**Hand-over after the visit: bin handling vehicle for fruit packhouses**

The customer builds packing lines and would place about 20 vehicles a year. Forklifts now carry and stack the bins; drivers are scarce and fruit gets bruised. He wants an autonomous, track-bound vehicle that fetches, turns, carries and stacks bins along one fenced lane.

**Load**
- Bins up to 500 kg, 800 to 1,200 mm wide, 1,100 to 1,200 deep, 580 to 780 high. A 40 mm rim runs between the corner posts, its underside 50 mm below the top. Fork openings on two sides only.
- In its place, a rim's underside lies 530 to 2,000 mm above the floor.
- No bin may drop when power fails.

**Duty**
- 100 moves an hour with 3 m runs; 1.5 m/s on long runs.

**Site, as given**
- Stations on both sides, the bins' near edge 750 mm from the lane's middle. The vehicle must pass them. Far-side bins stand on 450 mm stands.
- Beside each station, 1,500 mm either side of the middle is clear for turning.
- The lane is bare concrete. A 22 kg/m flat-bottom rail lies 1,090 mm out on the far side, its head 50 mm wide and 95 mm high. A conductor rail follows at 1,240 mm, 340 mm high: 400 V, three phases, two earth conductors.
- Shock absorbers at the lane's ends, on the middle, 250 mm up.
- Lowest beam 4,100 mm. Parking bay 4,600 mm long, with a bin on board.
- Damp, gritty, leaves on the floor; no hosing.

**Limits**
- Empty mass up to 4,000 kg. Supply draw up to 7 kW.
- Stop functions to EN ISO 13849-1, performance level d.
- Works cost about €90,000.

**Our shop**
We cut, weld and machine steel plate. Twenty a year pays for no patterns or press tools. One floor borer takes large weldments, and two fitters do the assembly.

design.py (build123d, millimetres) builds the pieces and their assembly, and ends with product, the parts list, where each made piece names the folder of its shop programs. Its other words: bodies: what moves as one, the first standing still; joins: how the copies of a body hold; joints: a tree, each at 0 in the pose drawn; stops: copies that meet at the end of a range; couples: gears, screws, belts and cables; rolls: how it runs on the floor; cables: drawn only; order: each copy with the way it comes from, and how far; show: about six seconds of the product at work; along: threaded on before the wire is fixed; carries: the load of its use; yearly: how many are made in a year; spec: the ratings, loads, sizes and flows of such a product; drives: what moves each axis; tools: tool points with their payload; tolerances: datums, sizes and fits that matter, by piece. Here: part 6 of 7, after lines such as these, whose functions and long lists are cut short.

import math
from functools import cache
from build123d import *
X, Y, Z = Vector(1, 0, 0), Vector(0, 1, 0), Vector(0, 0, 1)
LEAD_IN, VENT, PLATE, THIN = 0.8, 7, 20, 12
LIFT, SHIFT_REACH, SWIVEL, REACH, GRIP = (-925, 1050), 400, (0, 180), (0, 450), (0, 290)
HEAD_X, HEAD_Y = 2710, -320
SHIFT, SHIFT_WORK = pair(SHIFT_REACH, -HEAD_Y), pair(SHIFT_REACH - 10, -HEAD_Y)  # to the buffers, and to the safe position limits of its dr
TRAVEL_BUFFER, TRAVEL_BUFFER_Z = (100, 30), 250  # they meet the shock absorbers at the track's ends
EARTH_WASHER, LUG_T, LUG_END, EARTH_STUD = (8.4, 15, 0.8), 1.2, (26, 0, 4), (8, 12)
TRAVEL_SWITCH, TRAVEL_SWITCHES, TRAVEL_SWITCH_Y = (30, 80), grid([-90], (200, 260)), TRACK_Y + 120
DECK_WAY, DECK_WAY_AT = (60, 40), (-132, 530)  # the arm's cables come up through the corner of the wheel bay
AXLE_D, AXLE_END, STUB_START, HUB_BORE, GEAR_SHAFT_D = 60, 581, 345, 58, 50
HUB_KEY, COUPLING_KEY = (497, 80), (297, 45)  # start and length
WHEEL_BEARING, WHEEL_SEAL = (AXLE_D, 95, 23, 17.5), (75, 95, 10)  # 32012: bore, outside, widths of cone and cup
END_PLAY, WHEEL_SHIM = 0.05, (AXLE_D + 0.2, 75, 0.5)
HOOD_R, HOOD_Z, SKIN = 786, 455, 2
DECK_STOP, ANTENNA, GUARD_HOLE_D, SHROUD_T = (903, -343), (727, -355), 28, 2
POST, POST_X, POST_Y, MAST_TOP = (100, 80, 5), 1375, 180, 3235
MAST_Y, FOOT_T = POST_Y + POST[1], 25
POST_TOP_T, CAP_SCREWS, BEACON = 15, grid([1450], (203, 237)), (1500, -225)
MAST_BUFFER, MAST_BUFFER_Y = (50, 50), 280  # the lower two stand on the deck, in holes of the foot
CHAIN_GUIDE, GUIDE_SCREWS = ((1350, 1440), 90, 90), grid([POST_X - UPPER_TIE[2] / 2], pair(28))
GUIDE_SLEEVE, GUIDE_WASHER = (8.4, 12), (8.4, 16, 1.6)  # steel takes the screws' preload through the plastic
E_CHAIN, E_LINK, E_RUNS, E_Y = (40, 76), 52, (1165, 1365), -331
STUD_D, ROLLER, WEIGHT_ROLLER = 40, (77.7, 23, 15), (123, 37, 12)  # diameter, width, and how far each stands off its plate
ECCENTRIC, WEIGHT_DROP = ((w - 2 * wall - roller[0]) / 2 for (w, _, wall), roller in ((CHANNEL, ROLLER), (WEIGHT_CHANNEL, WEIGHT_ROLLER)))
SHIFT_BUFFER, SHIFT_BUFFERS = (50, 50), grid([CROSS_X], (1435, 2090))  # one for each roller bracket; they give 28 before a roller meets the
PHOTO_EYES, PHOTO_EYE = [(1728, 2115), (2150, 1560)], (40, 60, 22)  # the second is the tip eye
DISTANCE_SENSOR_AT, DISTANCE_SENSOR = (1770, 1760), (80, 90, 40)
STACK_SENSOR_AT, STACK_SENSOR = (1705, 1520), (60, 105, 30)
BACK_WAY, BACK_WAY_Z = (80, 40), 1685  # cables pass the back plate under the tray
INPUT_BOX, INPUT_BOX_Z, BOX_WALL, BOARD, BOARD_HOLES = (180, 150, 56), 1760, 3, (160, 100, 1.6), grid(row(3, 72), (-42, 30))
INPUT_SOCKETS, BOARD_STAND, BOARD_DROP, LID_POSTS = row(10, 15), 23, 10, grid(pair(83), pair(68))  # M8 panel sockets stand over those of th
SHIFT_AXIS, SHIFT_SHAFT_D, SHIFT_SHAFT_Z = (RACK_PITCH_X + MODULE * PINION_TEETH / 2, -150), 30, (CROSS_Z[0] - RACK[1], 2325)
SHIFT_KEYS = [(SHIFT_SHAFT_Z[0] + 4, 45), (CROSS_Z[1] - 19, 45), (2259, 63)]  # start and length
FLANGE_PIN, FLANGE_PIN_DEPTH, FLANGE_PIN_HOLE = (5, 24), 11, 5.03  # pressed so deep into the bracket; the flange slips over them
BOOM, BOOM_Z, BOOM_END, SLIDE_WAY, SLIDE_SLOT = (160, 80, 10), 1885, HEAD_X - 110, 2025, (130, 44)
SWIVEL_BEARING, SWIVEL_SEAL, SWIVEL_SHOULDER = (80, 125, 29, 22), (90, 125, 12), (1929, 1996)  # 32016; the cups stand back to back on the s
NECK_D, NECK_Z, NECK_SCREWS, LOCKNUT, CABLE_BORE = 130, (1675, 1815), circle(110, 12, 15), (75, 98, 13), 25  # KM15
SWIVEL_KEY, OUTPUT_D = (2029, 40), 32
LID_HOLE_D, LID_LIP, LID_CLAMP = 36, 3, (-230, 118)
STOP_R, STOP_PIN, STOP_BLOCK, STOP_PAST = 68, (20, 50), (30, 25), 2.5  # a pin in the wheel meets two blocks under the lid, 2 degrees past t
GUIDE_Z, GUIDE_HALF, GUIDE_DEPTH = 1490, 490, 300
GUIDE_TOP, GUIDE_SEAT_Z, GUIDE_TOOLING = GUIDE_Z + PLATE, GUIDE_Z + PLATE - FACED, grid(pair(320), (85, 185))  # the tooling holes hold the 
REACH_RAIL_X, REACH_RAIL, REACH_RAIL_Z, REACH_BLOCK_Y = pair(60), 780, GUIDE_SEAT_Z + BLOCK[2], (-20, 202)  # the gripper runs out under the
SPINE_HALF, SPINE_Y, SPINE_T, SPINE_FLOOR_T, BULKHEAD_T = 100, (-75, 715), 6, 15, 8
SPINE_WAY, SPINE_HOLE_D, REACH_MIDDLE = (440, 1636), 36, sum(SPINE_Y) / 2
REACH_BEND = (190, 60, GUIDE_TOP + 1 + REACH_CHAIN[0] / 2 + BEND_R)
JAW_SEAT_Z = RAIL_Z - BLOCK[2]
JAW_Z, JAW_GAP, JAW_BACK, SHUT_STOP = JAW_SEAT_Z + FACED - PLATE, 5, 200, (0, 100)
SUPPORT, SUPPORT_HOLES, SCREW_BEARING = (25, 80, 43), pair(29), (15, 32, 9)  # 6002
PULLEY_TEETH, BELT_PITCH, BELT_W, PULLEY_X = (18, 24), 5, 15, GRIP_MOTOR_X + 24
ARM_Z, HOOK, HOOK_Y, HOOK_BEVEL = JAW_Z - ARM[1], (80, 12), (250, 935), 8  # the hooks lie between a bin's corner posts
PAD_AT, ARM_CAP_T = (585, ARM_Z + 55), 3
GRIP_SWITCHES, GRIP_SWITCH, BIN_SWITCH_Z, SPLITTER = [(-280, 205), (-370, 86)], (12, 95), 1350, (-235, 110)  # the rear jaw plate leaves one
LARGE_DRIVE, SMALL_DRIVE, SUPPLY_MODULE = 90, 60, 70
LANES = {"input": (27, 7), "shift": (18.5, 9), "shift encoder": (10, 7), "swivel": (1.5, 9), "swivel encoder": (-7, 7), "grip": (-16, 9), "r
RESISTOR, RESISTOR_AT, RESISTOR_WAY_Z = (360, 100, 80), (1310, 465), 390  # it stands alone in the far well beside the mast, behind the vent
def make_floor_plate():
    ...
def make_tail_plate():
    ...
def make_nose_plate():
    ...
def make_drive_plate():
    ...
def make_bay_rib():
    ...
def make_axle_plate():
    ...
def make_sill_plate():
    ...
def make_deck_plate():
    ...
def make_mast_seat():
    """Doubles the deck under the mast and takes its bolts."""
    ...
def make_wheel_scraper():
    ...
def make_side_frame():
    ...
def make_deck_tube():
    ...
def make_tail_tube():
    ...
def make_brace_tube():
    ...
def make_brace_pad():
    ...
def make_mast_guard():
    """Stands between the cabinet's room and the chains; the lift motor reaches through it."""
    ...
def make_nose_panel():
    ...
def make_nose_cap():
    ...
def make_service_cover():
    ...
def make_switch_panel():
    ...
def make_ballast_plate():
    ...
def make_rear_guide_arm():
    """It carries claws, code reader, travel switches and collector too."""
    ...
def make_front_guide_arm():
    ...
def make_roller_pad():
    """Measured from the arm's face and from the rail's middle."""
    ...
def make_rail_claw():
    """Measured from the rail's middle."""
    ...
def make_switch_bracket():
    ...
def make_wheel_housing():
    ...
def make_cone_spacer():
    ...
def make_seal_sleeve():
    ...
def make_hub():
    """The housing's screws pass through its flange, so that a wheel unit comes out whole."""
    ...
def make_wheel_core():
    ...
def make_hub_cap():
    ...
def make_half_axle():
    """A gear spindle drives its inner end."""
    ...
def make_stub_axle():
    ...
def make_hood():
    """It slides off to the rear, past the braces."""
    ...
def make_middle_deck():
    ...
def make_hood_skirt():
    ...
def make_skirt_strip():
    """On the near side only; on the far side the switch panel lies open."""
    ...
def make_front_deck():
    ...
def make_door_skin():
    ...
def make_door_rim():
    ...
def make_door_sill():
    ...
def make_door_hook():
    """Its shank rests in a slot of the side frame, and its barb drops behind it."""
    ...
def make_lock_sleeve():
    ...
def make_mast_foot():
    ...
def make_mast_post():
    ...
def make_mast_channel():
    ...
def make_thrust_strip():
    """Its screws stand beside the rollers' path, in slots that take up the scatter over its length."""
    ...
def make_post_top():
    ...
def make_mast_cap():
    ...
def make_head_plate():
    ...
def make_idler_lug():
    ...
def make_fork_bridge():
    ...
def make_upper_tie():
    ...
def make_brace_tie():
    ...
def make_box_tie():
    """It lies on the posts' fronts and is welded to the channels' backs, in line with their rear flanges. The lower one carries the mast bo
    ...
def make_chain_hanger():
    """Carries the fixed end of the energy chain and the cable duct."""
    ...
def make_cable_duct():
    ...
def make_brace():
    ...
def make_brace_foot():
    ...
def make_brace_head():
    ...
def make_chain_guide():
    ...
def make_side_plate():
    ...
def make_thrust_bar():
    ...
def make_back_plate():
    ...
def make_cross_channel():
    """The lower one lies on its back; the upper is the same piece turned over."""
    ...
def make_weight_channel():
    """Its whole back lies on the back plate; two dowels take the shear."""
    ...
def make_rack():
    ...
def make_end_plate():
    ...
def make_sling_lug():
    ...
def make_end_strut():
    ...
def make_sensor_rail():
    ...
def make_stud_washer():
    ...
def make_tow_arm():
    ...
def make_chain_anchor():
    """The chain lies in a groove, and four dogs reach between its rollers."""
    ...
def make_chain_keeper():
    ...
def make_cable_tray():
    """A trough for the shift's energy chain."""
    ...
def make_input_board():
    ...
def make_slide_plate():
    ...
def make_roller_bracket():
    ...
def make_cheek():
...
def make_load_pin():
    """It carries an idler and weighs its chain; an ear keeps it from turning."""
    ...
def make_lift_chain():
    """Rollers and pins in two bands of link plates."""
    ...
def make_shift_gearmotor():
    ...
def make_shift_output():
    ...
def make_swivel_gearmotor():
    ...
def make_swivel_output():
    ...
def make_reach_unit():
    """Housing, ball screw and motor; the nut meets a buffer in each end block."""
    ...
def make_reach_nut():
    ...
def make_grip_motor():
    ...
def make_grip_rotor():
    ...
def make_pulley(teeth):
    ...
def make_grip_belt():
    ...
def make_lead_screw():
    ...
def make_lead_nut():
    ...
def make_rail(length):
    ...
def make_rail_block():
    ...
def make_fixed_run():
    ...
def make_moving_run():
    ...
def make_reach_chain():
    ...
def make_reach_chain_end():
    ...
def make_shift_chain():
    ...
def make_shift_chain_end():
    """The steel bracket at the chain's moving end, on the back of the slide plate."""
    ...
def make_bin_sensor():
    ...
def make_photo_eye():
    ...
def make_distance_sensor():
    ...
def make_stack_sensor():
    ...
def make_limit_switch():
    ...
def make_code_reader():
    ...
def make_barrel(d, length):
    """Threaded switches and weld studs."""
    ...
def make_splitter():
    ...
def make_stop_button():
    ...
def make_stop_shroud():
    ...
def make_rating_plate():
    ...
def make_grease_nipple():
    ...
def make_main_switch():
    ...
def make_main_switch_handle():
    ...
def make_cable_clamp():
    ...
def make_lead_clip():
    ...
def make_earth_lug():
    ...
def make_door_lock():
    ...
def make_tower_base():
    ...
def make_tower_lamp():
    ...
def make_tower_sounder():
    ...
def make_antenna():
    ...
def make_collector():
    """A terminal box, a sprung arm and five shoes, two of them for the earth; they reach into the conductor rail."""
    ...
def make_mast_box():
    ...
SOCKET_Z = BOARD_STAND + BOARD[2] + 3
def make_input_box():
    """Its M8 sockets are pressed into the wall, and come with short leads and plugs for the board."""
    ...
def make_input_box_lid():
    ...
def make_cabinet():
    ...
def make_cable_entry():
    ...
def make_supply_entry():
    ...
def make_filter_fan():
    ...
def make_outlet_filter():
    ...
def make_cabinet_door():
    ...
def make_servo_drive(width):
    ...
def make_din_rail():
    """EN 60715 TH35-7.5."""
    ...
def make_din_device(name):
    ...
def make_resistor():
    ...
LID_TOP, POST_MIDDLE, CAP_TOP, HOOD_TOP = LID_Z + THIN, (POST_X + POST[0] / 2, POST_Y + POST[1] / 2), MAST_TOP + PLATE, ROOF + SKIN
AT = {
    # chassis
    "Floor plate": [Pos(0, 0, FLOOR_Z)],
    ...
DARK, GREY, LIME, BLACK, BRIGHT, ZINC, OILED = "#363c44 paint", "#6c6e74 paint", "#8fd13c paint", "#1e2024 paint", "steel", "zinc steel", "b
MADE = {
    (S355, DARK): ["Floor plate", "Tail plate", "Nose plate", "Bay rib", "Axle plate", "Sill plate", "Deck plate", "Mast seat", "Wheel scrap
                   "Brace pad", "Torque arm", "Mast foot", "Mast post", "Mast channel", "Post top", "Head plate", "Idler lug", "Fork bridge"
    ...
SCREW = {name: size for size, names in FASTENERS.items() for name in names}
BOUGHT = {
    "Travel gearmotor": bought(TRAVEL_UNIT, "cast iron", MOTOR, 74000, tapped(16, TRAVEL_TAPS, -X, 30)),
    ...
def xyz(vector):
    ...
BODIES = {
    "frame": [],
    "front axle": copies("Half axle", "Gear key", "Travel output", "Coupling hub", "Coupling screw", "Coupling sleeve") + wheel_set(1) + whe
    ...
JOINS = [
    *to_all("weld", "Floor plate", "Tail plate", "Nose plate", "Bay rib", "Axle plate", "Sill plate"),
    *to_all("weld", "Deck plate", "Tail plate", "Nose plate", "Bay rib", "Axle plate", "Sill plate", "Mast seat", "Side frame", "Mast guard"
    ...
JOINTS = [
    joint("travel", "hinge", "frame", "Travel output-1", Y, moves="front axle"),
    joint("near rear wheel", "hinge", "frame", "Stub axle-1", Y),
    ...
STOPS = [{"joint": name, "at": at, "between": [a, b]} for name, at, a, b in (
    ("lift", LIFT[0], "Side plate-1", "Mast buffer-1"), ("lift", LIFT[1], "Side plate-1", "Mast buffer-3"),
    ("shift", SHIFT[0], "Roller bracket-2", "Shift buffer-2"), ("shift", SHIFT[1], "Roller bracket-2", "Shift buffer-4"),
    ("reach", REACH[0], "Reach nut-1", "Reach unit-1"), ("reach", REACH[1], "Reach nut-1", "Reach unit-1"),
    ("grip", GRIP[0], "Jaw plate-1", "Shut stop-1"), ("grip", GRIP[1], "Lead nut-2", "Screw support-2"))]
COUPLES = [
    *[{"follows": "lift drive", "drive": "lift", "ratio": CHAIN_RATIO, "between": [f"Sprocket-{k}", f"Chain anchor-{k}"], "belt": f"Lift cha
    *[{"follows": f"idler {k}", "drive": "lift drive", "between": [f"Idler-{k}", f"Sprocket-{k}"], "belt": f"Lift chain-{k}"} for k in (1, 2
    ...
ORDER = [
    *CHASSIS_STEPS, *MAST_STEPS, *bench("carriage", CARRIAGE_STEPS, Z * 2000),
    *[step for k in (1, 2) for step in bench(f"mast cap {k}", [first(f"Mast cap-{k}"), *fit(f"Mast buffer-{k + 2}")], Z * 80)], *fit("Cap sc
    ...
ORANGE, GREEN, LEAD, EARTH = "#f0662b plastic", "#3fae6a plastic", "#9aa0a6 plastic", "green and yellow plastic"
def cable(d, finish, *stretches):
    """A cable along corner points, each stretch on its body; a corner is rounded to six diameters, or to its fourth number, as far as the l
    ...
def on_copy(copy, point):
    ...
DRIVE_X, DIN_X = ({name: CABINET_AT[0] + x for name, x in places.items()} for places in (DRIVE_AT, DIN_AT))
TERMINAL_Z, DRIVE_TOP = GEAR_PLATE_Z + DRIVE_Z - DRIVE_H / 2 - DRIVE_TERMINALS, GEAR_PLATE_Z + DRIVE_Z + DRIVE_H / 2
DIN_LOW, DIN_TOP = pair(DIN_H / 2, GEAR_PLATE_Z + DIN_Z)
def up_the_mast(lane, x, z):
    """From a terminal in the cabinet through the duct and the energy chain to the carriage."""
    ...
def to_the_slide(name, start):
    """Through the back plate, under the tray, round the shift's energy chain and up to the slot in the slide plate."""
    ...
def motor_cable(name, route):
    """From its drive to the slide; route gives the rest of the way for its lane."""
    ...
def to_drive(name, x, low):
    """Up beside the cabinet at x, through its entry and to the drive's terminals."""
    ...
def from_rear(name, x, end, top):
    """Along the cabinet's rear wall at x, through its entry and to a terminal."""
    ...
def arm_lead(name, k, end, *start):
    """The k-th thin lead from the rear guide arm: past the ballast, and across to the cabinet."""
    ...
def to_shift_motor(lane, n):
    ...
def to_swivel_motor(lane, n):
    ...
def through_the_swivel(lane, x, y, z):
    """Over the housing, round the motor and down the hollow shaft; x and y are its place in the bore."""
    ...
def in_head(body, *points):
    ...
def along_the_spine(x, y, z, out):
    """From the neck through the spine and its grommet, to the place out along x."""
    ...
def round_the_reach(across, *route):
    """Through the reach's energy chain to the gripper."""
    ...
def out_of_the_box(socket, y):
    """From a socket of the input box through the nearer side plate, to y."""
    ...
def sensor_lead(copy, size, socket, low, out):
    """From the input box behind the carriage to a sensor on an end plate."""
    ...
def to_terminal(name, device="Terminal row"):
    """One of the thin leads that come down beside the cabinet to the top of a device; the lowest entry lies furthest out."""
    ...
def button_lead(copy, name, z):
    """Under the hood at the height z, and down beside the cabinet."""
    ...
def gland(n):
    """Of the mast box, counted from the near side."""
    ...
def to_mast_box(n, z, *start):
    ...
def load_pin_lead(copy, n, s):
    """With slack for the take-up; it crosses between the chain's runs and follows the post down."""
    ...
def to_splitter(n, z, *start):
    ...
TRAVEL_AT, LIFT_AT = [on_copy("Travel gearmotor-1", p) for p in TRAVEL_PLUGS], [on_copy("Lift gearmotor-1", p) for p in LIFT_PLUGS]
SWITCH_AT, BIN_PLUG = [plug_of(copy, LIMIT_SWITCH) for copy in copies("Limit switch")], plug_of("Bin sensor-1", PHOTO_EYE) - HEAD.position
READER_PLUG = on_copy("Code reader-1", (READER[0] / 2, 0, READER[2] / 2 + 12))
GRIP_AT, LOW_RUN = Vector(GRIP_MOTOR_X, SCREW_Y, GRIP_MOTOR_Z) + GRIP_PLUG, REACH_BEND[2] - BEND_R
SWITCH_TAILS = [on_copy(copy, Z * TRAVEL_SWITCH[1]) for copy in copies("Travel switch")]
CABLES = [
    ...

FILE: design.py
    cable(11, "black rubber", ("frame", (RESISTOR_AT[0] - RESISTOR[0] / 2, RESISTOR_AT[1], RESISTOR_WAY_Z), (900, RESISTOR_AT[1], RESISTOR_WAY_Z), (365, 250, RESISTOR_WAY_Z), (365, 100, 578),
                               *from_rear("resistor", 365, DRIVE_X["supply"], TERMINAL_Z))),
    cable(4, LEAD, ("frame", (DRIVE_X["supply"] + 20, -400, TERMINAL_Z), (DRIVE_X["supply"] + 20, -400, 615), (DIN_X["Safety controller"] + 12, -345, 580), (DIN_X["Safety controller"] + 12, -345, DIN_TOP))),
    cable(5, "black rubber", ("frame", (*ANTENNA, HOOD_TOP - 16), (*ANTENNA, 1000), (*to_terminal("antenna")[0][:2], 1000), *to_terminal("antenna", "Radio"))),
    button_lead("Stop button-1", "near stop", 1020), button_lead("Stop button-2", "far stop", 1040),
    # travel and lift
    arm_lead("reader", 0, DIN_X["Controller"] + 25, READER_PLUG, READER_PLUG + Z * 30, (-135, 1030, READER_PLUG.Z + 30), (-135, 950, 250)),
    *[arm_lead(name, k, DIN_X["Safety controller"] - 10, tail, tail - Y * 110, (-125, 950, 215 - 7 * k)) for k, name, tail in zip((2, 1), ("rear limit", "front limit"), SWITCH_TAILS)],
    cable(13, ORANGE, ("frame", TRAVEL_AT[0], (TRAVEL_AT[0].X, 0, 395), (1092, -150, 395), *to_drive("travel", 1092, 395))),
    cable(7, GREEN, ("frame", TRAVEL_AT[1], (TRAVEL_AT[1].X, 0, 372), (1076, -190, 372), *to_drive("travel encoder", 1076, 372))),
    cable(13, ORANGE, ("frame", LIFT_AT[0], LIFT_AT[0] - Y * 60, (1075, -250, 495), *to_drive("lift", 1075, 495))),
    cable(7, GREEN, ("frame", LIFT_AT[1], LIFT_AT[1] - Y * 100, (1056, -212, 460), (1056, -370, 460), (1056, -415, 460), *to_drive("lift encoder", 1076, 540))),
    # mast
    to_mast_box(0, 1285, (BEACON[0] - 22, BEACON[1], CAP_TOP + 30), (1410, BEACON[1], CAP_TOP + 30), (1384, -MAST_Y - 4, MAST_TOP + 10), (1384, -MAST_Y - 4, 1330)),
    to_mast_box(1, 1275, SWITCH_AT[0], SWITCH_AT[0] - Z * 40, (1400, -MAST_Y - 3, 2850), (1400, -MAST_Y - 5, 1275)),
    to_mast_box(2, 1262, SWITCH_AT[1], SWITCH_AT[1] - Z * 30, (POST_X - 12, SWITCH_AT[1].Y, SWITCH_AT[1].Z - 30)),
    load_pin_lead("Load pin-1", 3, -1), load_pin_lead("Load pin-2", 5, 1),
    cable(9, LEAD, ("frame", gland(4), (gland(4).X, gland(4).Y, 700), (1070, gland(4).Y, 700), (*to_terminal("mast")[0][:2], 700), *to_terminal("mast"))),
    # head
    motor_cable("shift", lambda lane: [to_shift_motor(lane, 0)]),
    motor_cable("shift encoder", lambda lane: [to_shift_motor(lane, 1)]),
    motor_cable("swivel", lambda lane: [to_swivel_motor(lane, 0)]),
    motor_cable("swivel encoder", lambda lane: [to_swivel_motor(lane, 1)]),
    motor_cable("reach", lambda lane: [*through_the_swivel(lane, 5, 4, 2165), along_the_spine(5, 4, SPINE_WAY[1] - 4, REACH_PLUG[0] + 15),
                                       in_head("turret", (REACH_PLUG[0], 120, SPINE_WAY[1] - 4), (REACH_PLUG[0], 70, REACH_PLUG[2]), REACH_PLUG)]),
    motor_cable("grip", lambda lane: [*through_the_swivel(lane, -6, 0, 2175), along_the_spine(-6, 0, SPINE_WAY[1], REACH_BEND[0] + 5),
                                      *round_the_reach(5, (REACH_BEND[0] + 5, 260, LOW_RUN), (REACH_BEND[0] + 5, 260, GRIP_AT.Z), (REACH_BEND[0] + 5, GRIP_AT.Y, GRIP_AT.Z), GRIP_AT)]),
    cable(7, LEAD, *up_the_mast(LANES["input"][0], DIN_X["Controller"], DIN_TOP), ("carriage", *out_of_the_box(4, E_Y + LANES["input"][0])[::-1])),
    cable(5, LEAD, ("carriage", *out_of_the_box(5, -340), (1590, -340, 1850), (1560, E_Y + 20, 1760)), *to_the_slide("input", 1560), *through_the_swivel(LANES["input"][0], 4, -6, 2190),
          along_the_spine(4, -6, SPINE_WAY[1] + 6, REACH_BEND[0] - 5), *round_the_reach(-5, (REACH_BEND[0] - 5, 160, LOW_RUN), (120, 140, GUIDE_TOP + 6), (-120, 140, GUIDE_TOP + 6), (-150, SPLITTER[1], GUIDE_TOP + 10),
                                                                                          (SPLITTER[0] + 45, SPLITTER[1], GUIDE_TOP + 10))),
    *[cable(3, LEAD, ("carriage", *[on_copy("Input box-1", (x, y, SOCKET_Z)) for y in (INPUT_BOX[1] / 2 - 6, BOARD[1] / 2 - BOARD_DROP - 1)])) for x in INPUT_SOCKETS],
    sensor_lead("Stack sensor-1", STACK_SENSOR, 0, 1425, 22), sensor_lead("Distance sensor-1", DISTANCE_SENSOR, 1, 1670, 30), sensor_lead("Tip eye-1", PHOTO_EYE, 2, 1635, 60),
    sensor_lead("Photo eye-1", PHOTO_EYE, 3, 2030, 21), sensor_lead("Distance sensor-2", DISTANCE_SENSOR, 9, 1670, 30), sensor_lead("Tip eye-2", PHOTO_EYE, 8, 1635, 60), sensor_lead("Photo eye-2", PHOTO_EYE, 7, 2030, 21),
    *[to_splitter(n, 1585, (*at, JAW_SEAT_Z + 2 + GRIP_SWITCH[1])) for n, at in zip((1, 0), GRIP_SWITCHES)],
    to_splitter(2, 1600, BIN_PLUG, (BIN_PLUG.X, BIN_PLUG.Y, 1466, 18), (-140, BIN_PLUG.Y, 1466)),
]


LIMITS = {(95, "M7"): [-0.035, 0], (125, "M7"): [-0.040, 0]}  # ISO 286


def held(seat, *fits):
    """A turned piece's drawing: the face that it seats on, and its fits as (diameter, height, class)."""
    features = [{"at": [0, d / 2, z], "size": LIMITS.get((d, size), size), "ra": 0.8} for d, z, size in fits]
    return {"general": "ISO 2768-mK", "datums": [list(seat), features[0]["at"]], "features": features}


def level(seat, *faces):
    """A drawing of machined faces that stand within 0.04 of their place over the seat."""
    return {"general": "ISO 2768-mK", "datums": [list(seat)], "features": [{"at": list(at), "place": 0.04} for at in faces]}


# The hooks reach under a bin's rim, and the bin hangs between the arms, against the back stop.
# It travels with the arms forward and the reach drawn in; the controller runs the reach out only with the arms across the track.
# With the arms forward it runs only while the hooks stand at 1200 or lower. The lift stands still during every run; it raises and lowers during the quarter turns,
# but over a stack it raises before the turn and lowers after it, since the turning bin reaches over the stack.
# Shift and reach set a bin of 1200 down between 825 and 2025 from the track's middle; drawn in, it ends at 785.
# On the near side it goes down to the floor. On the far side it stays over the rails and their posts: conveyors and stands there are 450 high.
# The shift works to 10 short of its buffers. At 300 mm/s slide and bin bring 45 J, and the drive at its peak 110 more: the two buffers of an end take that in 26.
# The lift works from -835 to 960, 10 short of its limit switches. The nose is jacked under the front bay ribs to draw the wheel units and the travel drive.
# Chains and pinions are open: the track is fenced, and its gates stop the vehicle through the conductor rail's supply.
# The conductor rail's lockable isolator and the operator's station stand outside that fence, so nobody is inside while the vehicle has power.
PAYLOAD, BIN_CENTRE = 500, (HEAD_X, HEAD_Y + PAD_AT[0], ARM_Z)
CARRY = 1200 - ARM_Z  # the lift's place for runs with the arms forward


if __name__ == "__main__":
    assembly = Compound(children=[
        *[at * make_floor_plate() for at in AT["Floor plate"]],  # Floor plate
        *[at * make_tail_plate() for at in AT["Tail plate"]],  # Tail plate
        *[at * make_nose_plate() for at in AT["Nose plate"]],  # Nose plate
        *[at * make_bay_rib() for at in AT["Bay rib"]],  # Bay rib
        *[at * make_axle_plate() for at in AT["Axle plate"]],  # Axle plate
        *[at * make_sill_plate() for at in AT["Sill plate"]],  # Sill plate
        *[at * make_deck_plate() for at in AT["Deck plate"]],  # Deck plate
        *[at * make_mast_seat() for at in AT["Mast seat"]],  # Mast seat
        *[at * make_rear_guide_arm() for at in AT["Rear guide arm"]],  # Rear guide arm
        *[at * make_front_guide_arm() for at in AT["Front guide arm"]],  # Front guide arm
        *[at * make_ring(17, 30, 3) for at in AT["Arm washer"]],  # Arm washer
        *[at * make_screw(*SCREW["Arm bolt"]) for at in AT["Arm bolt"]],  # Arm bolt
        *[at * make_switch_bracket() for at in AT["Switch bracket"]],  # Switch bracket
        *[at * make_roller_pad() for at in AT["Roller pad"]],  # Roller pad
        *[at * make_wheel_scraper() for at in AT["Wheel scraper"]],  # Wheel scraper
        *[at * make_screw(*SCREW["Scraper bolt"]) for at in AT["Scraper bolt"]],  # Scraper bolt
        *[at * make_rail_claw() for at in AT["Rail claw"]],  # Rail claw
        *[at * make_screw(*SCREW["Claw bolt"]) for at in AT["Claw bolt"]],  # Claw bolt
        *[at * make_buffer(*TRAVEL_BUFFER, 12) for at in AT["Travel buffer"]],  # Travel buffer
        *[at * make_barrel(*TRAVEL_SWITCH) for at in AT["Travel switch"]],  # Travel switch
        *[at * make_nut(30, 36, 5) for at in AT["Travel switch nut"]],  # Travel switch nut
        *[at * make_side_frame() for at in AT["Side frame"]],  # Side frame
        *[at * make_deck_tube() for at in AT["Deck tube"]],  # Deck tube
        *[at * make_brace_tube() for at in AT["Brace tube"]],  # Brace tube
        *[at * make_tail_tube() for at in AT["Tail tube"]],  # Tail tube
        *[at * make_brace_pad() for at in AT["Brace pad"]],  # Brace pad
        *[at * make_mast_guard() for at in AT["Mast guard"]],  # Mast guard
        *[at * make_nose_panel() for at in AT["Nose panel"]],  # Nose panel
        *[at * make_nose_cap() for at in AT["Nose cap"]],  # Nose cap
        *[at * make_cable_duct() for at in AT["Cable duct"]],  # Cable duct
        *[at * make_ballast_plate() for at in AT["Ballast plate"]],  # Ballast plate
        *[at * make_screw(*SCREW["Tie rod"]) for at in AT["Tie rod"]],  # Tie rod
        *[at * make_ring(21, 37, 3) for at in AT["Tie washer"]],  # Tie washer
        *[at * make_nut(20, 30, 18) for at in AT["Tie nut"]],  # Tie nut
        *[at * make_guide_stud() for at in AT["Guide stud"]],  # Guide stud
        *[at * make_guide_ring() for at in AT["Guide roller"]],  # Guide roller
        *[at * make_ring(21, 37, 3) for at in AT["Guide stud washer"]],  # Guide stud washer
        *[at * make_nut(20, 30, 10) for at in AT["Guide stud nut"]],  # Guide stud nut
        *[at * make_code_reader() for at in AT["Code reader"]],  # Code reader
        *[at * make_screw(*SCREW["Reader screw"]) for at in AT["Reader screw"]],  # Reader screw
        *[at * make_ring(*EARTH_WASHER) for at in AT["Earth lock washer"]],  # Earth lock washer
        *[at * make_earth_lug() for at in AT["Earth lug"]],  # Earth lug
        *[at * make_screw(*SCREW["Earth screw"]) for at in AT["Earth screw"]],  # Earth screw
        *[at * make_barrel(*EARTH_STUD) for at in AT["Earth stud"]],  # Earth stud
        *[at * make_screw(*SCREW["Earth bolt"]) for at in AT["Earth bolt"]],  # Earth bolt
        *[at * make_nut(8, 13, 6.8) for at in AT["Earth nut"]],  # Earth nut
        *[at * make_grommet(GUARD_HOLE_D, SKIN, 11) for at in AT["Guard grommet"]],  # Guard grommet
        *[at * make_slot_grommet(DECK_WAY, THIN) for at in AT["Deck grommet"]],  # Deck grommet
        *[at * make_wheel_housing() for at in AT["Wheel housing"]],  # Wheel housing
        *[at * make_cone_spacer() for at in AT["Cone spacer"]],  # Cone spacer

        *[at * make_ring(*WHEEL_SHIM) for at in AT["Wheel shim"]],  # Wheel shim
        *[at * make_seal_sleeve() for at in AT["Seal sleeve"]],  # Seal sleeve
        *[at * make_cup(*WHEEL_BEARING) for at in AT["Wheel cup"]],  # Wheel cup
        *[at * make_cone(*WHEEL_BEARING) for at in AT["Wheel cone"]],  # Wheel cone
        *[at * make_ring(*WHEEL_SEAL) for at in AT["Wheel seal"]],  # Wheel seal
        *[at * make_screw(*SCREW["Housing screw"]) for at in AT["Housing screw"]],  # Housing screw
        *[at * make_half_axle() for at in AT["Half axle"]],  # Half axle
        *[at * make_stub_axle() for at in AT["Stub axle"]],  # Stub axle
        *[at * make_key(GEAR_SHAFT_D, COUPLING_KEY[1]) for at in AT["Gear key"]],  # Gear key
        *[at * make_key(HUB_BORE, HUB_KEY[1]) for at in AT["Hub key"]],  # Hub key
        *[at * make_hub() for at in AT["Hub"]],  # Hub
        *[at * make_wheel_core() for at in AT["Wheel core"]],  # Wheel core
        *[at * make_tyre() for at in AT["Tyre"]],  # Tyre
        *[at * make_screw(*SCREW["Wheel bolt"]) for at in AT["Wheel bolt"]],  # Wheel bolt
        *[at * make_hub_cap() for at in AT["Hub cap"]],  # Hub cap
        *[at * make_screw(*SCREW["Hub screw"]) for at in AT["Hub screw"]],  # Hub screw
        *[at * make_travel_gearmotor() for at in AT["Travel gearmotor"]],  # Travel gearmotor
        *[at * make_double_output() for at in AT["Travel output"]],  # Travel output
        *[at * make_coupling_hub() for at in AT["Coupling hub"]],  # Coupling hub
        *[at * make_screw(*SCREW["Coupling screw"]) for at in AT["Coupling screw"]],  # Coupling screw
        *[at * make_coupling_sleeve() for at in AT["Coupling sleeve"]],  # Coupling sleeve
        *[at * make_drive_plate() for at in AT["Drive plate"]],  # Drive plate
        *[at * make_screw(*SCREW["Travel bolt"]) for at in AT["Travel bolt"]],  # Travel bolt
        *[at * make_screw(*SCREW["Drive plate screw"]) for at in AT["Drive plate screw"]],  # Drive plate screw
        *[at * make_dowel(10, 30) for at in AT["Drive plate dowel"]],  # Drive plate dowel
        *[at * make_hood() for at in AT["Hood"]],  # Hood
        *[at * make_hood_skirt() for at in AT["Hood skirt"]],  # Hood skirt
        *[at * make_middle_deck() for at in AT["Middle deck"]],  # Middle deck
        *[at * make_skirt_strip() for at in AT["Skirt strip"]],  # Skirt strip
        *[at * make_rating_plate() for at in AT["Rating plate"]],  # Rating plate
        *[at * make_front_deck() for at in AT["Front deck"]],  # Front deck
        *[at * make_screw(*SCREW["Hood screw, thread lock"]) for at in AT["Hood screw, thread lock"]],  # Hood screw, thread lock
        *[at * make_screw(*SCREW["Deck screw, thread lock"]) for at in AT["Deck screw, thread lock"]],  # Deck screw, thread lock
        *[at * make_service_cover() for at in AT["Service cover"]],  # Service cover
        *[at * make_switch_panel() for at in AT["Switch panel"]],  # Switch panel
        *[at * make_screw(*SCREW["Cover screw, thread lock"]) for at in AT["Cover screw, thread lock"]],  # Cover screw, thread lock
        *[at * make_antenna() for at in AT["Antenna"]],  # Antenna
        *[at * make_nut(16, 24, 8) for at in AT["Antenna nut"]],  # Antenna nut
        *[at * make_door_skin() for at in AT["Door skin"]],  # Door skin
        *[at * make_door_rim() for at in AT["Door rim"]],  # Door rim
        *[at * make_door_sill() for at in AT["Door sill"]],  # Door sill
        *[at * make_door_hook() for at in AT["Door hook"]],  # Door hook
        *[at * make_lock_sleeve() for at in AT["Lock sleeve"]],  # Lock sleeve
        *[at * make_door_lock() for at in AT["Door lock"]],  # Door lock
        *[at * make_stop_shroud() for at in AT["Stop shroud"]],  # Stop shroud
        *[at * make_stop_button() for at in AT["Stop button"]],  # Stop button
        *[at * make_nut(22, 27, 8) for at in AT["Stop button nut"]],  # Stop button nut
        *[at * make_main_switch() for at in AT["Main switch"]],  # Main switch
        *[at * make_main_switch_handle() for at in AT["Main switch handle"]],  # Main switch handle
        *[at * make_collector() for at in AT["Collector"]],  # Collector
        *[at * make_screw(*SCREW["Collector screw"]) for at in AT["Collector screw"]],  # Collector screw
        *[at * make_mast_foot() for at in AT["Mast foot"]],  # Mast foot
        *[at * make_mast_post() for at in AT["Mast post"]],  # Mast post
        *[at * make_mast_channel() for at in AT["Mast channel"]],  # Mast channel
        *[at * make_thrust_strip() for at in AT["Thrust strip"]],  # Thrust strip
        *[at * make_screw(*SCREW["Strip screw"]) for at in AT["Strip screw"]],  # Strip screw
        *[at * make_post_top() for at in AT["Post top"]],  # Post top
        *[at * make_head_plate() for at in AT["Head plate"]],  # Head plate
        *[at * make_upper_tie() for at in AT["Upper tie"]],  # Upper tie
        *[at * make_brace_tie() for at in AT["Brace tie"]],  # Brace tie
        *[at * make_box_tie() for at in AT["Box tie"]],  # Box tie
        *[at * make_chain_hanger() for at in AT["Chain hanger"]],  # Chain hanger
        *[at * make_screw(*SCREW["Foot bolt"]) for at in AT["Foot bolt"]],  # Foot bolt
        *[at * make_dowel(12, 36) for at in AT["Foot dowel"]],  # Foot dowel
        *[at * make_mast_cap() for at in AT["Mast cap"]],  # Mast cap
        *[at * make_screw(*SCREW["Cap screw"]) for at in AT["Cap screw"]],  # Cap screw
        *[at * make_buffer(*MAST_BUFFER, 10) for at in AT["Mast buffer"]],  # Mast buffer
        *[at * make_brace() for at in AT["Brace"]],  # Brace
        *[at * make_brace_foot() for at in AT["Brace foot"]],  # Brace foot
        *[at * make_brace_head() for at in AT["Brace head"]],  # Brace head
        *[at * make_screw(*SCREW["Brace foot bolt, thread lock"]) for at in AT["Brace foot bolt, thread lock"]],  # Brace foot bolt, thread lock
        *[at * make_screw(*SCREW["Brace head bolt, thread lock"]) for at in AT["Brace head bolt, thread lock"]],  # Brace head bolt, thread lock
        *[at * make_lift_gearmotor() for at in AT["Lift gearmotor"]],  # Lift gearmotor
        *[at * make_double_output() for at in AT["Lift output"]],  # Lift output
        *[at * make_screw(*SCREW["Lift bolt"]) for at in AT["Lift bolt"]],  # Lift bolt
        *[at * make_sprocket() for at in AT["Sprocket"]],  # Sprocket
        *[at * make_screw(*SCREW["Sprocket screw"]) for at in AT["Sprocket screw"]],  # Sprocket screw
        *[at * make_idler() for at in AT["Idler"]],  # Idler
        *[at * make_idler_sleeve() for at in AT["Idler sleeve"]],  # Idler sleeve
        *[at * make_idler_lug() for at in AT["Idler lug"]],  # Idler lug
        *[at * make_fork_bridge() for at in AT["Fork bridge"]],  # Fork bridge
        *[at * make_load_pin() for at in AT["Load pin"]],  # Load pin
        *[at * make_screw(*SCREW["Load pin screw"]) for at in AT["Load pin screw"]],  # Load pin screw
        *[at * make_screw(*SCREW["Take-up screw"]) for at in AT["Take-up screw"]],  # Take-up screw
        *[at * make_nut(20, 30, 18) for at in AT["Take-up nut"]],  # Take-up nut
        *[at * make_lift_chain() for at in AT["Lift chain"]],  # Lift chain
        *[at * make_chain_guide() for at in AT["Chain guide"]],  # Chain guide
        *[at * make_ring(*GUIDE_SLEEVE, CHAIN_GUIDE[2]) for at in AT["Guide sleeve"]],  # Guide sleeve
        *[at * make_ring(*GUIDE_WASHER) for at in AT["Guide washer"]],  # Guide washer
        *[at * make_screw(*SCREW["Guide screw, thread lock"]) for at in AT["Guide screw, thread lock"]],  # Guide screw, thread lock
        *[at * make_limit_switch() for at in AT["Limit switch"]],  # Limit switch
        *[at * make_screw(*SCREW["Limit switch screw"]) for at in AT["Limit switch screw"]],  # Limit switch screw
        *[at * make_mast_box() for at in AT["Mast box"]],  # Mast box
        *[at * make_screw(*SCREW["Mast box screw"]) for at in AT["Mast box screw"]],  # Mast box screw
        *[at * make_tower_base() for at in AT["Tower base"]],  # Tower base
        *[at * make_tower_lamp() for at in AT["Tower lamp"]],  # Tower lamp
        *[at * make_tower_sounder() for at in AT["Tower sounder"]],  # Tower sounder
        *[at * make_fixed_run() for at in AT["Energy chain fixed run"]],  # Energy chain fixed run
        *[at * make_screw(*SCREW["Hanger screw"]) for at in AT["Hanger screw"]],  # Hanger screw
        *[at * make_cabinet() for at in AT["Cabinet"]],  # Cabinet
        *[at * make_cabinet_door() for at in AT["Cabinet door"]],  # Cabinet door
        *[at * make_supply_entry() for at in AT["Supply entry"]],  # Supply entry
        *[at * make_cable_entry() for at in AT["Cable entry"]],  # Cable entry
        *[at * make_outlet_filter() for at in AT["Outlet filter"]],  # Outlet filter
        *[at * make_filter_fan() for at in AT["Filter fan"]],  # Filter fan
        *[at * make_screw(*SCREW["Cabinet screw, thread lock"]) for at in AT["Cabinet screw, thread lock"]],  # Cabinet screw, thread lock
        *[at * make_gear_plate() for at in AT["Gear plate"]],  # Gear plate
        *[at * make_screw(*SCREW["Gear plate screw, thread lock"]) for at in AT["Gear plate screw, thread lock"]],  # Gear plate screw, thread lock
        *[at * make_servo_drive(SUPPLY_MODULE) for at in AT["Supply module"]],  # Supply module
        *[at * make_servo_drive(LARGE_DRIVE) for at in AT["Large servo drive"]],  # Large servo drive
        *[at * make_servo_drive(SMALL_DRIVE) for at in AT["Small servo drive"]],  # Small servo drive
        *[at * make_screw(*SCREW["Drive screw, thread lock"]) for at in AT["Drive screw, thread lock"]],  # Drive screw, thread lock
        *[at * make_din_rail() for at in AT["DIN rail"]],  # DIN rail
        *[at * make_din_device("Branch breaker") for at in AT["Branch breaker"]],  # Branch breaker
        *[at * make_din_device("Fuse holder") for at in AT["Fuse holder"]],  # Fuse holder
        *[at * make_din_device("Contactor") for at in AT["Contactor"]],  # Contactor
        *[at * make_din_device("Power supply") for at in AT["Power supply"]],  # Power supply
        *[at * make_din_device("Circuit protector") for at in AT["Circuit protector"]],  # Circuit protector
        *[at * make_din_device("Controller") for at in AT["Controller"]],  # Controller
        *[at * make_din_device("Safety controller") for at in AT["Safety controller"]],  # Safety controller
        *[at * make_din_device("Earth monitor") for at in AT["Earth monitor"]],  # Earth monitor
        *[at * make_din_device("Radio") for at in AT["Radio"]],  # Radio
        *[at * make_din_device("Terminal row") for at in AT["Terminal row"]],  # Terminal row
        *[at * make_resistor() for at in AT["Braking resistor"]],  # Braking resistor
        *[at * make_screw(*SCREW["Resistor screw, thread lock"]) for at in AT["Resistor screw, thread lock"]],  # Resistor screw, thread lock
        *[at * make_side_plate() for at in AT["Side plate"]],  # Side plate
        *[at * make_thrust_bar() for at in AT["Thrust bar"]],  # Thrust bar
        *[at * make_back_plate() for at in AT["Back plate"]],  # Back plate
        *[at * make_cross_channel() for at in AT["Cross channel"]],  # Cross channel
        *[at * make_weight_channel() for at in AT["Weight channel"]],  # Weight channel
        *[at * make_screw(*SCREW["Bar screw"]) for at in AT["Bar screw"]],  # Bar screw
        *[at * make_dowel(12, 24) for at in AT["Bar dowel"]],  # Bar dowel
        *[at * make_rack() for at in AT["Rack"]],  # Rack
        *[at * make_screw(*SCREW["Rack screw"]) for at in AT["Rack screw"]],  # Rack screw
        *[at * make_dowel(8, 45) for at in AT["Rack dowel"]],  # Rack dowel
        *[at * make_end_plate() for at in AT["End plate"]],  # End plate
        *[at * make_end_strut() for at in AT["End strut"]],  # End strut
        *[at * make_sensor_rail() for at in AT["Sensor rail"]],  # Sensor rail
        *[at * make_screw(*SCREW["End screw"]) for at in AT["End screw"]],  # End screw
        *[at * make_screw(*SCREW["Sling bolt"]) for at in AT["Sling bolt"]],  # Sling bolt
        *[at * make_sling_lug() for at in AT["Sling lug"]],  # Sling lug
        *[at * make_buffer(*SHIFT_BUFFER, 10) for at in AT["Shift buffer"]],  # Shift buffer
        *[at * make_photo_eye() for at in AT["Photo eye"]],  # Photo eye
        *[at * make_photo_eye() for at in AT["Tip eye"]],  # Tip eye
        *[at * make_screw(*SCREW["Photo eye screw"]) for at in AT["Photo eye screw"]],  # Photo eye screw
        *[at * make_distance_sensor() for at in AT["Distance sensor"]],  # Distance sensor
        *[at * make_screw(*SCREW["Distance sensor screw"]) for at in AT["Distance sensor screw"]],  # Distance sensor screw
        *[at * make_stack_sensor() for at in AT["Stack sensor"]],  # Stack sensor
        *[at * make_screw(*SCREW["Stack sensor bolt"]) for at in AT["Stack sensor bolt"]],  # Stack sensor bolt
        *[at * make_roller_stud(ROLLER, ECCENTRIC) for at in AT["Track stud"]],  # Track stud
        *[at * make_roller_ring(*ROLLER) for at in AT["Track roller"]],  # Track roller
        *[at * make_roller_stud(WEIGHT_ROLLER) for at in AT["Weight stud"]],  # Weight stud
        *[at * make_roller_ring(*WEIGHT_ROLLER) for at in AT["Weight roller"]],  # Weight roller
        *[at * make_stud_washer() for at in AT["Stud washer"]],  # Stud washer
        *[at * make_screw(*SCREW["Stud bolt"]) for at in AT["Stud bolt"]],  # Stud bolt
        *[at * make_chain_anchor() for at in AT["Chain anchor"]],  # Chain anchor
        *[at * make_screw(*SCREW["Anchor screw"]) for at in AT["Anchor screw"]],  # Anchor screw
        *[at * make_chain_keeper() for at in AT["Chain keeper"]],  # Chain keeper
        *[at * make_screw(*SCREW["Keeper screw"]) for at in AT["Keeper screw"]],  # Keeper screw
        *[at * make_tow_arm() for at in AT["Tow arm"]],  # Tow arm
        *[at * make_screw(*SCREW["Tow screw"]) for at in AT["Tow screw"]],  # Tow screw
        *[at * make_moving_run() for at in AT["Energy chain moving run"]],  # Energy chain moving run
        *[at * make_screw(*SCREW["Energy chain screw"]) for at in AT["Energy chain screw"]],  # Energy chain screw
        *[at * make_cable_tray() for at in AT["Cable tray"]],  # Cable tray
        *[at * make_screw(*SCREW["Tray screw, thread lock"]) for at in AT["Tray screw, thread lock"]],  # Tray screw, thread lock
        *[at * make_slot_grommet(BACK_WAY, THIN) for at in AT["Back grommet"]],  # Back grommet
        *[at * make_shift_chain() for at in AT["Shift chain"]],  # Shift chain
        *[at * make_screw(*SCREW["Shift chain screw"]) for at in AT["Shift chain screw"]],  # Shift chain screw
        *[at * make_input_box() for at in AT["Input box"]],  # Input box
        *[at * make_screw(*SCREW["Input box screw, thread lock"]) for at in AT["Input box screw, thread lock"]],  # Input box screw, thread lock
        *[at * make_input_board() for at in AT["Input board"]],  # Input board
        *[at * make_screw(*SCREW["Board screw"]) for at in AT["Board screw"]],  # Board screw
        *[at * make_input_box_lid() for at in AT["Input box lid"]],  # Input box lid
        *[at * make_screw(*SCREW["Box lid screw"]) for at in AT["Box lid screw"]],  # Box lid screw
        *[at * make_slide_plate() for at in AT["Slide plate"]],  # Slide plate
        *[at * make_roller_bracket() for at in AT["Roller bracket"]],  # Roller bracket
        *[at * make_cheek() for at in AT["Cheek"]],  # Cheek
        *[at * make_motor_shelf() for at in AT["Motor shelf"]],  # Motor shelf
        *[at * make_boom() for at in AT["Boom"]],  # Boom
        *[at * make_housing_base() for at in AT["Housing base"]],  # Housing base
        *[at * make_housing_side() for at in AT["Housing side"]],  # Housing side
        *[at * make_housing_front() for at in AT["Housing front"]],  # Housing front
        *[at * make_housing_rear() for at in AT["Housing rear"]],  # Housing rear
        *[at * make_screw(*SCREW["Drain plug"]) for at in AT["Drain plug"]],  # Drain plug
        *[at * make_grease_nipple() for at in AT["Grease nipple"]],  # Grease nipple
        *[at * make_slot_grommet(SLIDE_SLOT, PLATE) for at in AT["Slide grommet"]],  # Slide grommet
        *[at * make_shift_chain_end() for at in AT["Shift chain end"]],  # Shift chain end
        *[at * make_screw(*SCREW["Chain end screw"]) for at in AT["Chain end screw"]],  # Chain end screw
        *[at * make_flange_bearing() for at in AT["Flange bearing"]],  # Flange bearing
        *[at * make_bearing_insert() for at in AT["Bearing insert"]],  # Bearing insert
        *[at * make_screw(*SCREW["Insert screw"]) for at in AT["Insert screw"]],  # Insert screw
        *[at * make_screw(*SCREW["Flange bearing screw"]) for at in AT["Flange bearing screw"]],  # Flange bearing screw
        *[at * make_dowel(*FLANGE_PIN) for at in AT["Flange dowel"]],  # Flange dowel
        *[at * make_diamond_pin() for at in AT["Flange diamond pin"]],  # Flange diamond pin
        *[at * make_shift_shaft() for at in AT["Shift shaft"]],  # Shift shaft
        *[at * make_key(SHIFT_SHAFT_D, SHIFT_KEYS[0][1]) for at in AT["Pinion key"]],  # Pinion key
        *[at * make_key(SHIFT_SHAFT_D, SHIFT_KEYS[2][1]) for at in AT["Shift key"]],  # Shift key
        *[at * make_shift_pinion() for at in AT["Shift pinion"]],  # Shift pinion
        *[at * make_screw(*SCREW["Shift pinion screw"]) for at in AT["Shift pinion screw"]],  # Shift pinion screw
        *[at * make_motor_spacer() for at in AT["Motor spacer"]],  # Motor spacer
        *[at * make_shift_gearmotor() for at in AT["Shift gearmotor"]],  # Shift gearmotor
        *[at * make_shift_output() for at in AT["Shift output"]],  # Shift output
        *[at * make_screw(*SCREW["Shift motor screw"]) for at in AT["Shift motor screw"]],  # Shift motor screw
        *[at * make_torque_arm() for at in AT["Torque arm"]],  # Torque arm
        *[at * make_torque_bush() for at in AT["Torque bush"]],  # Torque bush
        *[at * make_screw(*SCREW["Torque screw"]) for at in AT["Torque screw"]],  # Torque screw
        *[at * make_cartridge() for at in AT["Cartridge"]],  # Cartridge
        *[at * make_screw(*SCREW["Cartridge screw"]) for at in AT["Cartridge screw"]],  # Cartridge screw
        *[at * make_ring(*SWIVEL_SEAL) for at in AT["Swivel seal"]],  # Swivel seal
        *[at * make_cup(*SWIVEL_BEARING) for at in AT["Swivel cup"]],  # Swivel cup
        *[at * make_cone(*SWIVEL_BEARING) for at in AT["Swivel cone"]],  # Swivel cone
        *[at * make_swivel_shaft() for at in AT["Swivel shaft"]],  # Swivel shaft
        *[at * make_key(SWIVEL_BEARING[0], SWIVEL_KEY[1]) for at in AT["Swivel key"]],  # Swivel key
        *[at * make_swivel_wheel() for at in AT["Swivel wheel"]],  # Swivel wheel
        *[at * make_dowel(*STOP_PIN) for at in AT["Stop pin"]],  # Stop pin
        *[at * make_locknut() for at in AT["Locknut"]],  # Locknut
        *[at * make_housing_lid() for at in AT["Housing lid"]],  # Housing lid
        *[at * make_screw(*SCREW["Lid screw"]) for at in AT["Lid screw"]],  # Lid screw
        *[at * make_dowel(6, 24) for at in AT["Lid dowel"]],  # Lid dowel
        *[at * make_stop_block() for at in AT["Stop block"]],  # Stop block
        *[at * make_grommet(LID_HOLE_D, THIN, CABLE_BORE) for at in AT["Lid grommet"]],  # Lid grommet
        *[at * make_cable_clamp() for at in AT["Cable clamp"]],  # Cable clamp
        *[at * make_screw(*SCREW["Cable clamp screw"]) for at in AT["Cable clamp screw"]],  # Cable clamp screw
        *[at * make_swivel_gearmotor() for at in AT["Swivel gearmotor"]],  # Swivel gearmotor
        *[at * make_swivel_output() for at in AT["Swivel output"]],  # Swivel output
        *[at * make_screw(*SCREW["Gearbox screw"]) for at in AT["Gearbox screw"]],  # Gearbox screw
        *[at * make_swivel_pinion() for at in AT["Swivel pinion"]],  # Swivel pinion
        *[at * make_screw(*SCREW["Swivel pinion screw"]) for at in AT["Swivel pinion screw"]],  # Swivel pinion screw
        *[at * make_neck() for at in AT["Neck"]],  # Neck
        *[at * make_screw(*SCREW["Neck screw"]) for at in AT["Neck screw"]],  # Neck screw
        *[at * make_neck_plate() for at in AT["Neck plate"]],  # Neck plate
        *[at * make_neck_post() for at in AT["Neck post"]],  # Neck post
        *[at * make_spine_top() for at in AT["Spine top"]],  # Spine top
        *[at * make_spine_floor() for at in AT["Spine floor"]],  # Spine floor
        *[at * make_spine_side() for at in AT["Spine side"]],  # Spine side
        *[at * make_spine_drive_side() for at in AT["Spine drive side"]],  # Spine drive side
        *[at * make_grommet(SPINE_HOLE_D, SPINE_T, CABLE_BORE) for at in AT["Spine grommet"]],  # Spine grommet
        *[at * make_spine_end() for at in AT["Spine end"]],  # Spine end
        *[at * make_spine_bulkhead() for at in AT["Spine bulkhead"]],  # Spine bulkhead
        *[at * make_chain_lug() for at in AT["Chain lug"]],  # Chain lug
        *[at * make_rail(REACH_RAIL) for at in AT["Reach rail"]],  # Reach rail
        *[at * make_screw(*SCREW["Reach rail screw"]) for at in AT["Reach rail screw"]],  # Reach rail screw
        *[at * make_rail_block() for at in AT["Reach block"]],  # Reach block
        *[at * make_screw(*SCREW["Reach block screw"]) for at in AT["Reach block screw"]],  # Reach block screw
        *[at * make_reach_unit() for at in AT["Reach unit"]],  # Reach unit
        *[at * make_screw(*SCREW["Reach unit screw"]) for at in AT["Reach unit screw"]],  # Reach unit screw
        *[at * make_reach_nut() for at in AT["Reach nut"]],  # Reach nut
        *[at * make_screw(*SCREW["Reach nut screw"]) for at in AT["Reach nut screw"]],  # Reach nut screw
        *[at * make_reach_chain() for at in AT["Reach chain"]],  # Reach chain
        *[at * make_reach_chain_end() for at in AT["Reach chain end"]],  # Reach chain end
        *[at * make_screw(*SCREW["Reach chain screw"]) for at in AT["Reach chain screw"]],  # Reach chain screw
        *[at * make_guide_plate() for at in AT["Guide plate"]],  # Guide plate
        *[at * make_rail_guard() for at in AT["Rail guard"]],  # Rail guard
        *[at * make_screw(*SCREW["Rail guard screw, thread lock"]) for at in AT["Rail guard screw, thread lock"]],  # Rail guard screw, thread lock
        *[at * make_back_stop() for at in AT["Back stop"]],  # Back stop
        *[at * make_motor_bracket() for at in AT["Motor bracket"]],  # Motor bracket
        *[at * make_dowel(2 * JAW_GAP, 90) for at in AT["Shut stop"]],  # Shut stop
        *[at * make_rail(2 * GUIDE_HALF) for at in AT["Rail"]],  # Rail
        *[at * make_screw(*SCREW["Rail screw"]) for at in AT["Rail screw"]],  # Rail screw
        *[at * make_rail_block() for at in AT["Rail block"]],  # Rail block
        *[at * make_lead_screw() for at in AT["Lead screw"]],  # Lead screw
        *[at * make_lead_nut() for at in AT["Lead nut"]],  # Lead nut
        *[at * make_screw_support() for at in AT["Screw support"]],  # Screw support
        *[at * make_ring(20.4, *SCREW_BEARING[1:]) for at in AT["Screw bearing outer"]],  # Screw bearing outer
        *[at * make_ring(SCREW_BEARING[0], 20.4, SCREW_BEARING[2]) for at in AT["Screw bearing inner"]],  # Screw bearing inner
        *[at * make_screw(*SCREW["Support screw"]) for at in AT["Support screw"]],  # Support screw
        *[at * make_grip_motor() for at in AT["Grip motor"]],  # Grip motor
        *[at * make_grip_rotor() for at in AT["Grip rotor"]],  # Grip rotor
        *[at * make_screw(*SCREW["Grip motor screw"]) for at in AT["Grip motor screw"]],  # Grip motor screw
        *[at * make_pulley(PULLEY_TEETH[0]) for at in AT["Motor pulley"]],  # Motor pulley
        *[at * make_pulley(PULLEY_TEETH[1]) for at in AT["Screw pulley"]],  # Screw pulley
        *[at * make_screw(*SCREW["Pulley screw"]) for at in AT["Pulley screw"]],  # Pulley screw
        *[at * make_grip_belt() for at in AT["Grip belt"]],  # Grip belt
        *[at * make_belt_guard() for at in AT["Belt guard"]],  # Belt guard
        *[at * make_screw(*SCREW["Guard screw"]) for at in AT["Guard screw"]],  # Guard screw
        *[at * make_barrel(*GRIP_SWITCH) for at in AT["Grip switch"]],  # Grip switch
        *[at * make_nut(12, 17, 4) for at in AT["Grip switch nut"]],  # Grip switch nut
        *[at * make_splitter() for at in AT["Splitter"]],  # Splitter
        *[at * make_screw(*SCREW["Splitter screw"]) for at in AT["Splitter screw"]],  # Splitter screw
        *[at * make_bin_sensor() for at in AT["Bin sensor"]],  # Bin sensor
        *[at * make_screw(*SCREW["Bin sensor screw"]) for at in AT["Bin sensor screw"]],  # Bin sensor screw
        *[at * make_lead_clip() for at in AT["Lead clip"]],  # Lead clip
        *[at * make_screw(*SCREW["Lead clip screw"]) for at in AT["Lead clip screw"]],  # Lead clip screw
        *[at * make_jaw_plate() for at in AT["Jaw plate"]],  # Jaw plate
        *[at * make_rear_jaw_plate() for at in AT["Rear jaw plate"]],  # Rear jaw plate
        *[at * make_screw(*SCREW["Jaw screw"]) for at in AT["Jaw screw"]],  # Jaw screw
        *[at * make_screw(*SCREW["Lead nut screw"]) for at in AT["Lead nut screw"]],  # Lead nut screw
        *[at * make_arm() for at in AT["Arm"]],  # Arm
        *[at * make_arm_tip() for at in AT["Arm tip"]],  # Arm tip
        *[at * make_arm_heel() for at in AT["Arm heel"]],  # Arm heel
        *[at * make_hook_bar() for at in AT["Hook bar"]],  # Hook bar
        *[at * make_arm_pad() for at in AT["Arm pad"]],  # Arm pad
        *[at * make_pad_facing() for at in AT["Pad facing"]],  # Pad facing
        *[at * make_screw(*SCREW["Pad screw, thread lock"]) for at in AT["Pad screw, thread lock"]],  # Pad screw, thread lock
    ])

product = {
    "name": "Binmatic bin handling vehicle",
    "yearly": 20,
    "pieces": {**{name: {"folder": name.lower().replace(" ", "_"), "material": material, "finish": finish} for (material, finish), names in MADE.items() for name in names},
               **{name: {"bought": f"{standard} M{d}x{length}", "finish": ZINC if standard in ("ISO4017", "ISO7380") or name == "Bar screw" else OILED} for name, (standard, d, length) in SCREW.items()}, **BOUGHT},
    "bodies": BODIES,
    "joins": JOINS,
    "joints": JOINTS,
    "stops": STOPS,
    "couples": COUPLES,
    "rolls": {"along": [1, 0, 0], "wheels": [["travel", "Tyre-2"], ["travel", "Tyre-4"], ["near rear wheel", "Tyre-1"], ["far rear wheel", "Tyre-3"]], "driven_by": "travel"},
    # Travel: 35 N m x 17. Lift: 35 N m x 32 on a radius of 81. Shift: 4.8 N m x 25 on a radius of 50. Swivel: 175 N m x 66 / 22, and at most the gearbox's 260 N m.
    # Reach: 1.27 N m on a lead of 10. Grip: 3.2 N m x 24 / 18 on a self-locking lead of 5. Each motor has a spring-applied brake; the lift's holds three times the full load.
    # The controller keeps travel to 0.5 m/s2; the brake gives 0.73, and twice that as it bites. A full bin held forward would lift the tail at 1.55 from the top, and at 2.2 from the carrying height: beyond that the claws hold it to the rail.
    "drives": [
        {"joint": "travel", "by": ["Travel gearmotor-1", "Travel output-1"], "rated": 560, "peak": 1200, "speed": 520, "brake": True},
        {"joint": "lift", "by": ["Lift gearmotor-1", "Lift output-1"], "rated": 13000, "peak": 26000, "speed": 395, "brake": True},
        {"joint": "shift", "by": ["Shift gearmotor-1", "Shift output-1"], "rated": 2200, "peak": 4500, "speed": 300, "brake": True},
        {"joint": "swivel", "by": ["Swivel gearmotor-1", "Swivel output-1"], "rated": 500, "peak": 750, "speed": 38, "brake": True},
        {"joint": "reach", "by": ["Reach unit-1", "Reach nut-1"], "rated": 700, "peak": 2100, "speed": 500, "brake": True},
        {"joint": "grip", "by": ["Grip motor-1", "Grip rotor-1"], "rated": 1800, "peak": 3000, "speed": 150, "brake": True},
    ],
    "tools": [{"on": "Guide plate-1", "at": xyz(BIN_CENTRE), "payload_kg": PAYLOAD}],
    "carries": [{"on": ["Hook bar-1", "Hook bar-2"], "newtons": round(PAYLOAD * 9.81)}],
    # Rail 400 V, three phases, 32 A: conductor rail, collector, black cable of 5 x 4 mm2, main switch, fuses, and by single cores of 6 mm2 two safety contactors in series and the supply module.
    # Rail 565 V DC: from the supply module through pairs of links of 10 mm2 to six servo drives, each of which limits and protects its own motor cable.
    #   travel motor, brake and encoder: large drive, orange cable 4 x 2.5 + 2 x 1 mm2 (16 A, 40 A peak) and green encoder cable; lift: the other large drive, the same cables
    #   shift and swivel motors, brakes and encoders: small drives, orange cables 4 x 1 + 2 x 0.5 mm2 (4 A, 12 A peak) and green encoder cables, through two energy chains
    #   reach and grip motors, brakes and encoders: small drives, one orange hybrid cable each (4 x 0.75 mm2, brake and data pairs), on through the hollow shaft; the grip's through a third chain
    #   braking resistor: the supply module's chopper, cable 3 x 2.5 + 2 x 0.75 mm2; the thin pair leads its thermal switch on to the safety controller, which drops the contactors
    # Rail 24 V, 20 A: power supply behind the branch breaker of 4 A, ahead of the contactors. Two circuit protectors split its 12 A; each channel's load and setting:
    #   first: lift brake 2.3 of 4 A; travel brake 1.7 of 3 A; the four small brakes 1.7 of 3 A; electronics of the drives and the supply module 2.8 of 5 A
    #   second: controllers, radio and contactor coils 2 of 4 A; head 0.6 of 1 A; mast, reader, travel switches and fan 0.9 of 2 A; one spare
    #   grey links carry 24 V, safe torque off and the bus from drive to drive; safe torque off comes from the safety controller, the bus from the controller
    #   safety controller: two stop buttons, two travel switches, earth monitor, and by the mast box two lift limit switches and two load pins (slack chain, broken chain, overload)
    #     a stop button or travel switch lets the drives ramp down, and then drops safe torque off, brakes and contactors (stop category 1); the others drop them at once
    #     an axis is driven off its limit from the operator's station, with the gates shut: its key and hold-to-run button reach the safety controller over the radio's safe fieldbus,
    #     which bridges that limit for the way back only, and holds the drive to a tenth of its speed; a lost link stops the vehicle
    #   code reader: controller; signal tower (by the mast box): controller, by the terminal row; antenna: radio; filter fan: circuit protector
    #   input board, 0.6 A: grey cable with 24 V and RS-485 from the controller, two tip eyes, two distance sensors, the stack sensor,
    #   and by the splitter and one lead through the hollow shaft the two grip switches and the bin sensor
    # Earth: 10 mm2 from the collector's first earth shoe to the tail plate, from the deck to the terminal row, the switch panel and the hood, and from the terminal row to the cabinet's door.
    #   Each lug lies on a serrated washer on bare metal; each motor cable has its earth core.
    #   The second shoe is the earth monitor's pilot, on the supply cable's fifth core: the loop through both shoes, the rail and the frame must stay closed.
    # Rail 5 V, 0.1 A: regulator on the input board, for its controller and line driver.
    "cables": CABLES,
    "order": ORDER,

    "show": [
        {"move": {"lift": -250, "grip": GRIP[1]}, "seconds": 0.4},
        {"move": {"travel": 310}, "seconds": 0.8},
        {"move": {"shift": SHIFT_WORK[1], "reach": REACH[1]}, "seconds": 0.9},
        {"move": {"grip": 115}, "seconds": 0.4},
        {"move": {"lift": -100}, "seconds": 0.3},
        {"move": {"shift": -HEAD_Y, "reach": 0}, "seconds": 0.6},
        {"move": {"swivel": 90, "lift": CARRY}, "seconds": 0.6},
        {"move": {"travel": 0}, "seconds": 0.7},
        {"move": {"swivel": 180, "lift": -600}, "seconds": 0.7},
        {"move": {"shift": SHIFT_WORK[0], "reach": REACH[1]}, "seconds": 0.6},
        {"move": {"lift": -700}, "seconds": 0.3},
        {"move": {"grip": GRIP[1]}, "seconds": 0.4},
    ],
